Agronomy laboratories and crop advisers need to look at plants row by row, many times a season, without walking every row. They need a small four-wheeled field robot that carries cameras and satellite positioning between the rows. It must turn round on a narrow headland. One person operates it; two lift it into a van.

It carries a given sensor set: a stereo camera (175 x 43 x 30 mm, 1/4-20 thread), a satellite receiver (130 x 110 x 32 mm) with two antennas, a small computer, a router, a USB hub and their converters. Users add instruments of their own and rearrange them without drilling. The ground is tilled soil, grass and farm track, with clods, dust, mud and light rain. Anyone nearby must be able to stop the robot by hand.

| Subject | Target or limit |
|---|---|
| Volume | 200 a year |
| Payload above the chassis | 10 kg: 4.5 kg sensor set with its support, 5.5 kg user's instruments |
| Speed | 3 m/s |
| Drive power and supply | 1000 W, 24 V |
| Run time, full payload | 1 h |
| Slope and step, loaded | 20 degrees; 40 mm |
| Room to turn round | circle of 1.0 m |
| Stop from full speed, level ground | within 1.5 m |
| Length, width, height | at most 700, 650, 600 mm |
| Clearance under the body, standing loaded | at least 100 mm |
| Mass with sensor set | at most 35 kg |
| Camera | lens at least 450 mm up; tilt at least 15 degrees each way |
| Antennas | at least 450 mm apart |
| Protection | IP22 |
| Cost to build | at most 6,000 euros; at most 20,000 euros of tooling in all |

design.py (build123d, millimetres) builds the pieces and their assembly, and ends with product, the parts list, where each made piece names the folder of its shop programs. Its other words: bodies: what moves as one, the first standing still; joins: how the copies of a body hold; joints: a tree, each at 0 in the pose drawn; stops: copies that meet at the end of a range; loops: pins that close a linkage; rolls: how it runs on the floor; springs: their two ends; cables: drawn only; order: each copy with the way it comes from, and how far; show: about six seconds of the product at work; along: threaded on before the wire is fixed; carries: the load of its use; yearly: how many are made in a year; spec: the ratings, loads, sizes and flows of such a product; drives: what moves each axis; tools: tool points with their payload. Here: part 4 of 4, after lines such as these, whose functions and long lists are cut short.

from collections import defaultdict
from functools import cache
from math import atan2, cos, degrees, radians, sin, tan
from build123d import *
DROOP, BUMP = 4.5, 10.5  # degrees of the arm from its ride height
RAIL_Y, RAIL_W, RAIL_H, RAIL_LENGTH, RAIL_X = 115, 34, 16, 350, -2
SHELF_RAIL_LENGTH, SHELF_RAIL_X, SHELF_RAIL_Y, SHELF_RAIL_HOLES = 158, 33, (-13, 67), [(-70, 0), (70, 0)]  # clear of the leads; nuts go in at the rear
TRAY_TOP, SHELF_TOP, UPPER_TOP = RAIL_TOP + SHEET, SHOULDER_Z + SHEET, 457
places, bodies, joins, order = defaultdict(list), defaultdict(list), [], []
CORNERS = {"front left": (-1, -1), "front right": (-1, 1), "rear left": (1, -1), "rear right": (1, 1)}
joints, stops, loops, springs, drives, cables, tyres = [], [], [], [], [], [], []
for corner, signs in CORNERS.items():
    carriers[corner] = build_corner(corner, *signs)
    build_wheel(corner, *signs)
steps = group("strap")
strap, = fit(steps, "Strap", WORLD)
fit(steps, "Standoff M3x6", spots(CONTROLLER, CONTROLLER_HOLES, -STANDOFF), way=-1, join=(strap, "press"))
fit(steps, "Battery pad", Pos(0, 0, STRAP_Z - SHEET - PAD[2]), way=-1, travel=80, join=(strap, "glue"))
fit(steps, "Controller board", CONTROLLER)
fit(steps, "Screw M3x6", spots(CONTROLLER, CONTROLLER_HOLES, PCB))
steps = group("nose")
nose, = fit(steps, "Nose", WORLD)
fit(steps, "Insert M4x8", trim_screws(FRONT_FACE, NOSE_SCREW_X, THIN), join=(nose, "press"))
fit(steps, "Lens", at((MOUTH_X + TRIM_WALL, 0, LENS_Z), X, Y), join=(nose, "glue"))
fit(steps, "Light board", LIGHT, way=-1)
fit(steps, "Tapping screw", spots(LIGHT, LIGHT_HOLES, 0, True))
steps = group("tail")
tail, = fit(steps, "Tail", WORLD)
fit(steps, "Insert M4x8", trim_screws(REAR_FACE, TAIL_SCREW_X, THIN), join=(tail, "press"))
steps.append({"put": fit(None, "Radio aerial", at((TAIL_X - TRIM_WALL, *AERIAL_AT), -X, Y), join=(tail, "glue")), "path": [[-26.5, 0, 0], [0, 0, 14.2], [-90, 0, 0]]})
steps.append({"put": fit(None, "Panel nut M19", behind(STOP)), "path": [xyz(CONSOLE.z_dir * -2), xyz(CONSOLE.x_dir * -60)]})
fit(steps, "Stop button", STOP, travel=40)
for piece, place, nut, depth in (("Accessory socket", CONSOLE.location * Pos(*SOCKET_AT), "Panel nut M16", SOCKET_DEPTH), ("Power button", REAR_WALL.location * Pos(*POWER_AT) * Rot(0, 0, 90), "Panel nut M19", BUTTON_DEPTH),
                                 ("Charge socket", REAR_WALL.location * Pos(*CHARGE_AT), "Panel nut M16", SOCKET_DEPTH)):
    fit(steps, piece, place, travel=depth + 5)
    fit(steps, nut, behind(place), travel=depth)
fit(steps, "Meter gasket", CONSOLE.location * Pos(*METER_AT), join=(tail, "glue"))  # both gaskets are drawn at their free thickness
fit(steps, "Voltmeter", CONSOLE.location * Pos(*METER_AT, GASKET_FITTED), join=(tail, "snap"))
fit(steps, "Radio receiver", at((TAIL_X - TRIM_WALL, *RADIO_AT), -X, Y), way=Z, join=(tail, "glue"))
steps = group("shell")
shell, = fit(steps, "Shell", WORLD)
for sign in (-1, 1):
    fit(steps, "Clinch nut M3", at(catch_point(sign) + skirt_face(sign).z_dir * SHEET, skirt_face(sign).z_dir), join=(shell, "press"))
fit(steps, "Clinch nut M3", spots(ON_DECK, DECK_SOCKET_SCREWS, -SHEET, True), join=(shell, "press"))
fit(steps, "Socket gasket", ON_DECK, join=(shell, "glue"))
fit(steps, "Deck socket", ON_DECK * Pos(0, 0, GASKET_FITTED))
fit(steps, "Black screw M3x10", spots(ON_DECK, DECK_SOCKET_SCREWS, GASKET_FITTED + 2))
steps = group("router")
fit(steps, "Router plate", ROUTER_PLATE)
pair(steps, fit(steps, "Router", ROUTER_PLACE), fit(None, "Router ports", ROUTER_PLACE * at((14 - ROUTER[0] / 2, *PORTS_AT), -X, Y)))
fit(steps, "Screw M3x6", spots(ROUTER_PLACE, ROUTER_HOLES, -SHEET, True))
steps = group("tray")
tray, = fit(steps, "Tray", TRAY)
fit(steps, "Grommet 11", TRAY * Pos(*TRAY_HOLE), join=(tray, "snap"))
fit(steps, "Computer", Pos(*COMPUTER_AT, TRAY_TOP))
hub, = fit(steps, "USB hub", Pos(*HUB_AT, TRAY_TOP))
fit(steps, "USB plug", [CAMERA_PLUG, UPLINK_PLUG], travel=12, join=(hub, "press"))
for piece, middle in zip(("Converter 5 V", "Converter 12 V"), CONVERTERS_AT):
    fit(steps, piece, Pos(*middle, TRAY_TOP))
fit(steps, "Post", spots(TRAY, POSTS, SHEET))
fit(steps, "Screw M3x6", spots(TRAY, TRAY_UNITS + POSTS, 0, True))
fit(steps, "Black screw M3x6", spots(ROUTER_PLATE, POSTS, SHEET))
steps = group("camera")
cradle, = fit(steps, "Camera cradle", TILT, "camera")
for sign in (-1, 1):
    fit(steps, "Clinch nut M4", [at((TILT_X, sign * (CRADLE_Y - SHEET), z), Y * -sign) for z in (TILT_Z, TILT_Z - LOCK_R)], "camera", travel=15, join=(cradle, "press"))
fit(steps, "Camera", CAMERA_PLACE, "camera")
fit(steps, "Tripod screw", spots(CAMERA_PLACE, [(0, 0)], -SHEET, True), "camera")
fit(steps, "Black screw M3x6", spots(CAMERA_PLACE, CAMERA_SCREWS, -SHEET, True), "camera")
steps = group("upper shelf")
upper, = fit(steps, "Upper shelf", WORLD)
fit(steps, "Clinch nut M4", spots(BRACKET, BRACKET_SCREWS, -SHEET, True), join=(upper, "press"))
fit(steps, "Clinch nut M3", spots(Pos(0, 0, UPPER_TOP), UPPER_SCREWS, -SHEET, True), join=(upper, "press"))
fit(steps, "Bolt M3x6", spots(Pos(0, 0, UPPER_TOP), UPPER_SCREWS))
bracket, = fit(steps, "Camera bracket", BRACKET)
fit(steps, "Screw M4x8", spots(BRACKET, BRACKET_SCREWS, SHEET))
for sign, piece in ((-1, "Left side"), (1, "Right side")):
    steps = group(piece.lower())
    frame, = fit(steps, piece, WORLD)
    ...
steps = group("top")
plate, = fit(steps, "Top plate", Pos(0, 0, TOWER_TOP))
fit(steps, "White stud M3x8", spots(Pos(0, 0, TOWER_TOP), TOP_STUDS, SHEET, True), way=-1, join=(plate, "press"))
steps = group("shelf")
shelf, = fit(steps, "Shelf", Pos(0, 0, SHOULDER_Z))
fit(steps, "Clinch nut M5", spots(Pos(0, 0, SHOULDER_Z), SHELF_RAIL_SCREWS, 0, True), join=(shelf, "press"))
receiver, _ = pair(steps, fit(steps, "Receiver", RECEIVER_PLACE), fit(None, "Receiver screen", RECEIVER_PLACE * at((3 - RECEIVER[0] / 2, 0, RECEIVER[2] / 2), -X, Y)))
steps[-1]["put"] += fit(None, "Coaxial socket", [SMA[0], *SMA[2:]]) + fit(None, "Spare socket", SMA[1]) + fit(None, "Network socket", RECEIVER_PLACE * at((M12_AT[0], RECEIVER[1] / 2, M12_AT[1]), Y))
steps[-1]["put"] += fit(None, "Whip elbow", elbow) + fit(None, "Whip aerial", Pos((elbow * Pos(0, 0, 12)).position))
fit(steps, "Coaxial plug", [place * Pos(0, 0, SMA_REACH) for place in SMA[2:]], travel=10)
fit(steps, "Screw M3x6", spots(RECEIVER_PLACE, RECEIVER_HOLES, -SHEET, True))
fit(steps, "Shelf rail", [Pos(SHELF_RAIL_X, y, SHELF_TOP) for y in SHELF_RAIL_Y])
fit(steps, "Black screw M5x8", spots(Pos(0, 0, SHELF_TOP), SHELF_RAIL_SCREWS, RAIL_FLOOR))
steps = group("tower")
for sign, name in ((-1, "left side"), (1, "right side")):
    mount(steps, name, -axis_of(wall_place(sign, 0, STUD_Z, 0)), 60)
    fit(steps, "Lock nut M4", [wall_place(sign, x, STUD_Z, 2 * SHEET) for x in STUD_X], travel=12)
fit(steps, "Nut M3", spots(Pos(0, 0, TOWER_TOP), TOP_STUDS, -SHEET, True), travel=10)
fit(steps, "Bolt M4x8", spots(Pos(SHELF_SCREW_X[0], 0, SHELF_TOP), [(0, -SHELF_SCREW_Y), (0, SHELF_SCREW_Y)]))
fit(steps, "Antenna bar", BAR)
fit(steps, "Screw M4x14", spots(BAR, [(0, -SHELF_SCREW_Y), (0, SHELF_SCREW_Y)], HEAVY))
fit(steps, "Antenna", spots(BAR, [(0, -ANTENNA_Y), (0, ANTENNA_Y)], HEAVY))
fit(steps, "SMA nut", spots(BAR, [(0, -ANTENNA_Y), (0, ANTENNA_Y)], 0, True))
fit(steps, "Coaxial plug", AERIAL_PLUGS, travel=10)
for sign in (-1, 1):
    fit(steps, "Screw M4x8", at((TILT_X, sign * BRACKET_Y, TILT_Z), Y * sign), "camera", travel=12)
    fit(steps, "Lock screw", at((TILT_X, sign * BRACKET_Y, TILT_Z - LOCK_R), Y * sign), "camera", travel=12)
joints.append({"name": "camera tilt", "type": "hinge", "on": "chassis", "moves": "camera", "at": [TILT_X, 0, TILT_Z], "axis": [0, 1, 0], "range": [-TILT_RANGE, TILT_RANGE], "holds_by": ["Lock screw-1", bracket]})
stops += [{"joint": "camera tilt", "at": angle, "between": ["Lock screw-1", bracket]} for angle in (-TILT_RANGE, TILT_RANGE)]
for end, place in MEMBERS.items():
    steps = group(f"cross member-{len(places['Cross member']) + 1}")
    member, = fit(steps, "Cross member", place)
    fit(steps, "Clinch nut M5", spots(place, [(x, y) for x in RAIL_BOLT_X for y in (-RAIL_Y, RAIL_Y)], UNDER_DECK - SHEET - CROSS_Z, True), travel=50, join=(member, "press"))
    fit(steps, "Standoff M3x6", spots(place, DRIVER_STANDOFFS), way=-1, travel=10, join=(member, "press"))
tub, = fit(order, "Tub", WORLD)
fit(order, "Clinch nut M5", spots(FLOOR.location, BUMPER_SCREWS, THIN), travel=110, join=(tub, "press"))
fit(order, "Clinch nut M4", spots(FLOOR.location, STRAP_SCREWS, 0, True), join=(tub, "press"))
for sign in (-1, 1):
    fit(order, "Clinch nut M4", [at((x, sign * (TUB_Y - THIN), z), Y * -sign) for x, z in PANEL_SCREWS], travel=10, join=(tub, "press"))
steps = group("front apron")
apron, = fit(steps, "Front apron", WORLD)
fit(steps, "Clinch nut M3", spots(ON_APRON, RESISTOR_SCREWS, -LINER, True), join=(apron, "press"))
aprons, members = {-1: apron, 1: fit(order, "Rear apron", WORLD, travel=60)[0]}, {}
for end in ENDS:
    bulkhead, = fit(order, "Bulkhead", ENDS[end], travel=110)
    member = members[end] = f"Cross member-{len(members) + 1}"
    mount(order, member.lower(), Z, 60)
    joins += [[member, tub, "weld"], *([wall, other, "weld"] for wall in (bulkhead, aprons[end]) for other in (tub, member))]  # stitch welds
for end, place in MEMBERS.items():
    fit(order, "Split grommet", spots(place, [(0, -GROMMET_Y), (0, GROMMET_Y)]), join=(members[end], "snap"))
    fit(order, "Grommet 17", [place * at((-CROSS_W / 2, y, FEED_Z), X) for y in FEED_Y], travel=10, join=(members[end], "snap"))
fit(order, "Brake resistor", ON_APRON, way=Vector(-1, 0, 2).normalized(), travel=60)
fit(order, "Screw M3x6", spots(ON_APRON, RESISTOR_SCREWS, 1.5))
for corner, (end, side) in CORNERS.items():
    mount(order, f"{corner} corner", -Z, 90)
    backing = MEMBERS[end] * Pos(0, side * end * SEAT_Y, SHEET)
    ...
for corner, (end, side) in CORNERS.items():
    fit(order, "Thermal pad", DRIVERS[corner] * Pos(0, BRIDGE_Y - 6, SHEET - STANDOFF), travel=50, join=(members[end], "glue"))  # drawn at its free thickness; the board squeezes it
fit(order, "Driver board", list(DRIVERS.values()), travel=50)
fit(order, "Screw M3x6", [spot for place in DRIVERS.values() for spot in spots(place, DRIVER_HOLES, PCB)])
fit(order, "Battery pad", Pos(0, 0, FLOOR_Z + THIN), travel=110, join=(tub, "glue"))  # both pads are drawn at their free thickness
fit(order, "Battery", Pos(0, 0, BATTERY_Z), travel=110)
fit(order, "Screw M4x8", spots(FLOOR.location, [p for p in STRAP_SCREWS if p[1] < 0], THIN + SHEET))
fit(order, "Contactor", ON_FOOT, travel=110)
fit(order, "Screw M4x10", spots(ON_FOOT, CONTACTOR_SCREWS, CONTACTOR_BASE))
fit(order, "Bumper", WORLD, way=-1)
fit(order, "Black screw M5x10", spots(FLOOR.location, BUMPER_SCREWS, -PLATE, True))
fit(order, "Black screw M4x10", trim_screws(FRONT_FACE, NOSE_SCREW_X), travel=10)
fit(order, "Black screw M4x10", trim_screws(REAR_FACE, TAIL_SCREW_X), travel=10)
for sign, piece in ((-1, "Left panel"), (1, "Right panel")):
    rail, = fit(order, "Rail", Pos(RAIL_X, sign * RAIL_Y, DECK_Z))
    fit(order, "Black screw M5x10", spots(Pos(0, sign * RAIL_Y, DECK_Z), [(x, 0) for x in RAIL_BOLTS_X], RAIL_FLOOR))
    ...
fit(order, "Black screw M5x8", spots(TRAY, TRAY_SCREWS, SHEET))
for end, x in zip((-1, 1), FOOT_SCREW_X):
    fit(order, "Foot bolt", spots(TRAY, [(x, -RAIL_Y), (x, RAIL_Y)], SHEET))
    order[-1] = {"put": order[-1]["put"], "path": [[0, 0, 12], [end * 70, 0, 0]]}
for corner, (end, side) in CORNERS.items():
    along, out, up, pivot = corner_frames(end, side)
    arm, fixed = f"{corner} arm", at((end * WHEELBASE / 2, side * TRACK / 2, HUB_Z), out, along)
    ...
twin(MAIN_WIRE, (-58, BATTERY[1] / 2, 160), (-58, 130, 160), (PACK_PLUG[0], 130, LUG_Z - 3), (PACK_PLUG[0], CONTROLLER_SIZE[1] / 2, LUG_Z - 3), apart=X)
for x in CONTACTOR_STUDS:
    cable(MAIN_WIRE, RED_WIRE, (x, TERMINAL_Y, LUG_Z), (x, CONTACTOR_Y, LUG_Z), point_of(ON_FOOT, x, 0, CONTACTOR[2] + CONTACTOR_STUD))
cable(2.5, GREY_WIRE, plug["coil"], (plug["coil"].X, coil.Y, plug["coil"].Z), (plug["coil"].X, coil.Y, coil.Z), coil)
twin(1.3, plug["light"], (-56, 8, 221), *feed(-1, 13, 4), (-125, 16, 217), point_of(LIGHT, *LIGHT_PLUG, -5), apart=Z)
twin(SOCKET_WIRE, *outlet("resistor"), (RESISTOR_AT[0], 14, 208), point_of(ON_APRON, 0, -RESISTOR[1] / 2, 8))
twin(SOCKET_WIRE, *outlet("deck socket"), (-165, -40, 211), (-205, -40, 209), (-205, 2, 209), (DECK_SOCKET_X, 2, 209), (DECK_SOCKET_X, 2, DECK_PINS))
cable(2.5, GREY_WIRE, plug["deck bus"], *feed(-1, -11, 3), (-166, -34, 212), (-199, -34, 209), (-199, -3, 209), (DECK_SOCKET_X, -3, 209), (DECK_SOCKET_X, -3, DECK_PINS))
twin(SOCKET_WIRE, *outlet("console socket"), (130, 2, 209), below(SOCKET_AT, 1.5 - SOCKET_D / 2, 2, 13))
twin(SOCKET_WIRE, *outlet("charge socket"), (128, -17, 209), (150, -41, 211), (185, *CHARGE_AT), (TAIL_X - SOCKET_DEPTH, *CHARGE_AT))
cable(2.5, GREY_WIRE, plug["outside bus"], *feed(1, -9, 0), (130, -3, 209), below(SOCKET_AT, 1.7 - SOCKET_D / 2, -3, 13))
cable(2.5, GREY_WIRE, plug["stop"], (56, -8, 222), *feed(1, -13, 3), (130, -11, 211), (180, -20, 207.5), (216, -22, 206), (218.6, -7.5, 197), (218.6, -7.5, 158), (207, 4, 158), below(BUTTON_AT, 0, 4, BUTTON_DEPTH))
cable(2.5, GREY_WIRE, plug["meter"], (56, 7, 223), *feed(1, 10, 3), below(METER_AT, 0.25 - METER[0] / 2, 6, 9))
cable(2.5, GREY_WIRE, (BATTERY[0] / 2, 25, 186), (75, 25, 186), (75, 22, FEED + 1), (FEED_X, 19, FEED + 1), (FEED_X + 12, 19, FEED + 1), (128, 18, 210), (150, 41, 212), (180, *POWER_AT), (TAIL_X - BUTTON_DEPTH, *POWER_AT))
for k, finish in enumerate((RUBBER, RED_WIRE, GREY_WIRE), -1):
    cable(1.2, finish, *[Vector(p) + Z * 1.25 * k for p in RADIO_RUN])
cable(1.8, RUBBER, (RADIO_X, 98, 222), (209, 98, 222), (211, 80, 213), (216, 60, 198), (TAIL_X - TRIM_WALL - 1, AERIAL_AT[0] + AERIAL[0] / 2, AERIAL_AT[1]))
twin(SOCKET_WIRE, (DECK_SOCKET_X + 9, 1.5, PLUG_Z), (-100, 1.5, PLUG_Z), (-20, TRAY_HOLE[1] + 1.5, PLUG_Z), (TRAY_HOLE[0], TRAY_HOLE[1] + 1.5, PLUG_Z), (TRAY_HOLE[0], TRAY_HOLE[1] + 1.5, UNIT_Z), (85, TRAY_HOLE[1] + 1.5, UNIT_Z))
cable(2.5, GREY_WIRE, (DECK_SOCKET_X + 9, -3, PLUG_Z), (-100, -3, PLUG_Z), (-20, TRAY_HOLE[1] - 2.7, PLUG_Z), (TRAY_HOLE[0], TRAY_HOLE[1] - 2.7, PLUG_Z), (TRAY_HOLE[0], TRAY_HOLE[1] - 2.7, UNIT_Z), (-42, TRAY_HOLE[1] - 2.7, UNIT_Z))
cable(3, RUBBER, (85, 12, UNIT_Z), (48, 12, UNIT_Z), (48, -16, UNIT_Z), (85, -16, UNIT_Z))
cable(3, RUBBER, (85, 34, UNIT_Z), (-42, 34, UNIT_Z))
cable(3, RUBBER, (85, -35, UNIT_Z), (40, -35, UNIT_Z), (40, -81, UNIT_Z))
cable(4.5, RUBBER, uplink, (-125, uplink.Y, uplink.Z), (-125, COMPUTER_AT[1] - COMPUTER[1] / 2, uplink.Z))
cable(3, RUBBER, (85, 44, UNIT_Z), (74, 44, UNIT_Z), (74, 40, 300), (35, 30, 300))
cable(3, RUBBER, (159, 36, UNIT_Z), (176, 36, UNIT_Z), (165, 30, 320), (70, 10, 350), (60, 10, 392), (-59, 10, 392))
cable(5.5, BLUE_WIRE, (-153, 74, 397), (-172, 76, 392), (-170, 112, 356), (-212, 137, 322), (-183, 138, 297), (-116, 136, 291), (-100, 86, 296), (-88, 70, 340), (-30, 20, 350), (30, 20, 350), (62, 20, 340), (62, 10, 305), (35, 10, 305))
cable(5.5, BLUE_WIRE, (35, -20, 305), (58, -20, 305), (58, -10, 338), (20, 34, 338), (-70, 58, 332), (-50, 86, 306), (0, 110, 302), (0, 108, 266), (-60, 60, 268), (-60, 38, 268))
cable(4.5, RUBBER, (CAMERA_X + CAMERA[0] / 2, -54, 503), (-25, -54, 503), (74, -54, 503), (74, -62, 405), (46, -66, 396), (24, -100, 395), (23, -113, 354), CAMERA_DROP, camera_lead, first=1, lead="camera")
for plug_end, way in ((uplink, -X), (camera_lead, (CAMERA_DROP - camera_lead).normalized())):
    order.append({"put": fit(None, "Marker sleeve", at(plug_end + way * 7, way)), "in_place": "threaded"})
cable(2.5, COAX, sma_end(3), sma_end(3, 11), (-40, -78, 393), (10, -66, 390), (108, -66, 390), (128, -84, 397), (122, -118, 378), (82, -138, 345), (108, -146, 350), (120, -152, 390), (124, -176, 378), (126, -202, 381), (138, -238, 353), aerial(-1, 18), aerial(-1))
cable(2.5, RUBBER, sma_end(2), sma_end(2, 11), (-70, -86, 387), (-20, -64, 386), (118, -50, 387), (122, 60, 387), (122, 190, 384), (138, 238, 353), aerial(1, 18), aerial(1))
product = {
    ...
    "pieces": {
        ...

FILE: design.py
        "Bolt M4x8": {"bought": "ISO4762 M4x8", "finish": "stainless steel"},
        "Bolt M5x16": {"bought": "ISO4762 M5x16"},
        "Bolt M6x16": {"bought": "ISO4762 M6x16"},
        "Bolt M6x35": {"bought": "ISO4762 M6x35"},
        "Clinch nut M3": {"bought": "CLINCH M3"},
        "Clinch nut M4": {"bought": "CLINCH M4"},
        "Clinch nut M5": {"bought": "CLINCH M5"},
        "Clinch nut M6": {"bought": "CLINCH M6"},
        "Lock nut M4": {"bought": "ISO10511 M4"},
        "Lock nut M6": {"bought": "ISO7040 M6"},
        "Lock nut M8": {"bought": "ISO7040 M8"},
        "Screw M2.5x10": {"bought": "ISO7380 M2.5x10", "finish": "stainless steel"},
        "Screw M2.5x8": {"bought": "ISO7380 M2.5x8", "finish": "stainless steel"},
        "Screw M3x14": {"bought": "ISO7380 M3x14", "finish": "stainless steel"},
        "Screw M3x6": {"bought": "ISO7380 M3x6", "finish": "stainless steel"},
        "Screw M4x10": {"bought": "ISO7380 M4x10", "finish": "stainless steel"},
        "Screw M4x14": {"bought": "ISO7380 M4x14", "finish": "stainless steel"},
        "Screw M4x8": {"bought": "ISO7380 M4x8", "finish": "stainless steel"},
    },
    "bodies": {"chassis": bodies["chassis"], **bodies},
    "joins": joins,
    "joints": joints,
    "stops": stops,
    "loops": loops,
    "springs": springs,
    "drives": drives,
    "cables": cables,
    "order": order,
    "rolls": {"along": [-1, 0, 0], "wheels": tyres},
    "tools": [{"on": "Shelf rail-1", "at": [SHELF_RAIL_X, SHELF_RAIL_Y[0], SHELF_TOP + RAIL_H], "payload_kg": 5.5}],  # the 10 kg that the chassis carries, less the tower
    "carries": [{"on": ["Rail-1", "Rail-2"], "newtons": 100}],
    "show": [
        {"move": {"roll": 500, "camera tilt": -15}, "seconds": 1.6},
        *[{"move": {**{f"{corner} arm": BUMP * (corner == lifted) for corner in CORNERS}, "roll": 650 + 150 * k}, "seconds": 0.5, "steady": True} for k, lifted in enumerate(CORNERS)],
        {"move": {"rear right arm": 0, "camera tilt": 15, "roll": 1200}, "seconds": 0.7},
        {"move": {"roll": 0, "camera tilt": 0}, "seconds": 2},
    ],
    "spec": {"grams": 27500, "size": [None, 580, None], "volts": 24, "watts": 1000, "ip": 22, "run_hours": 1},
}
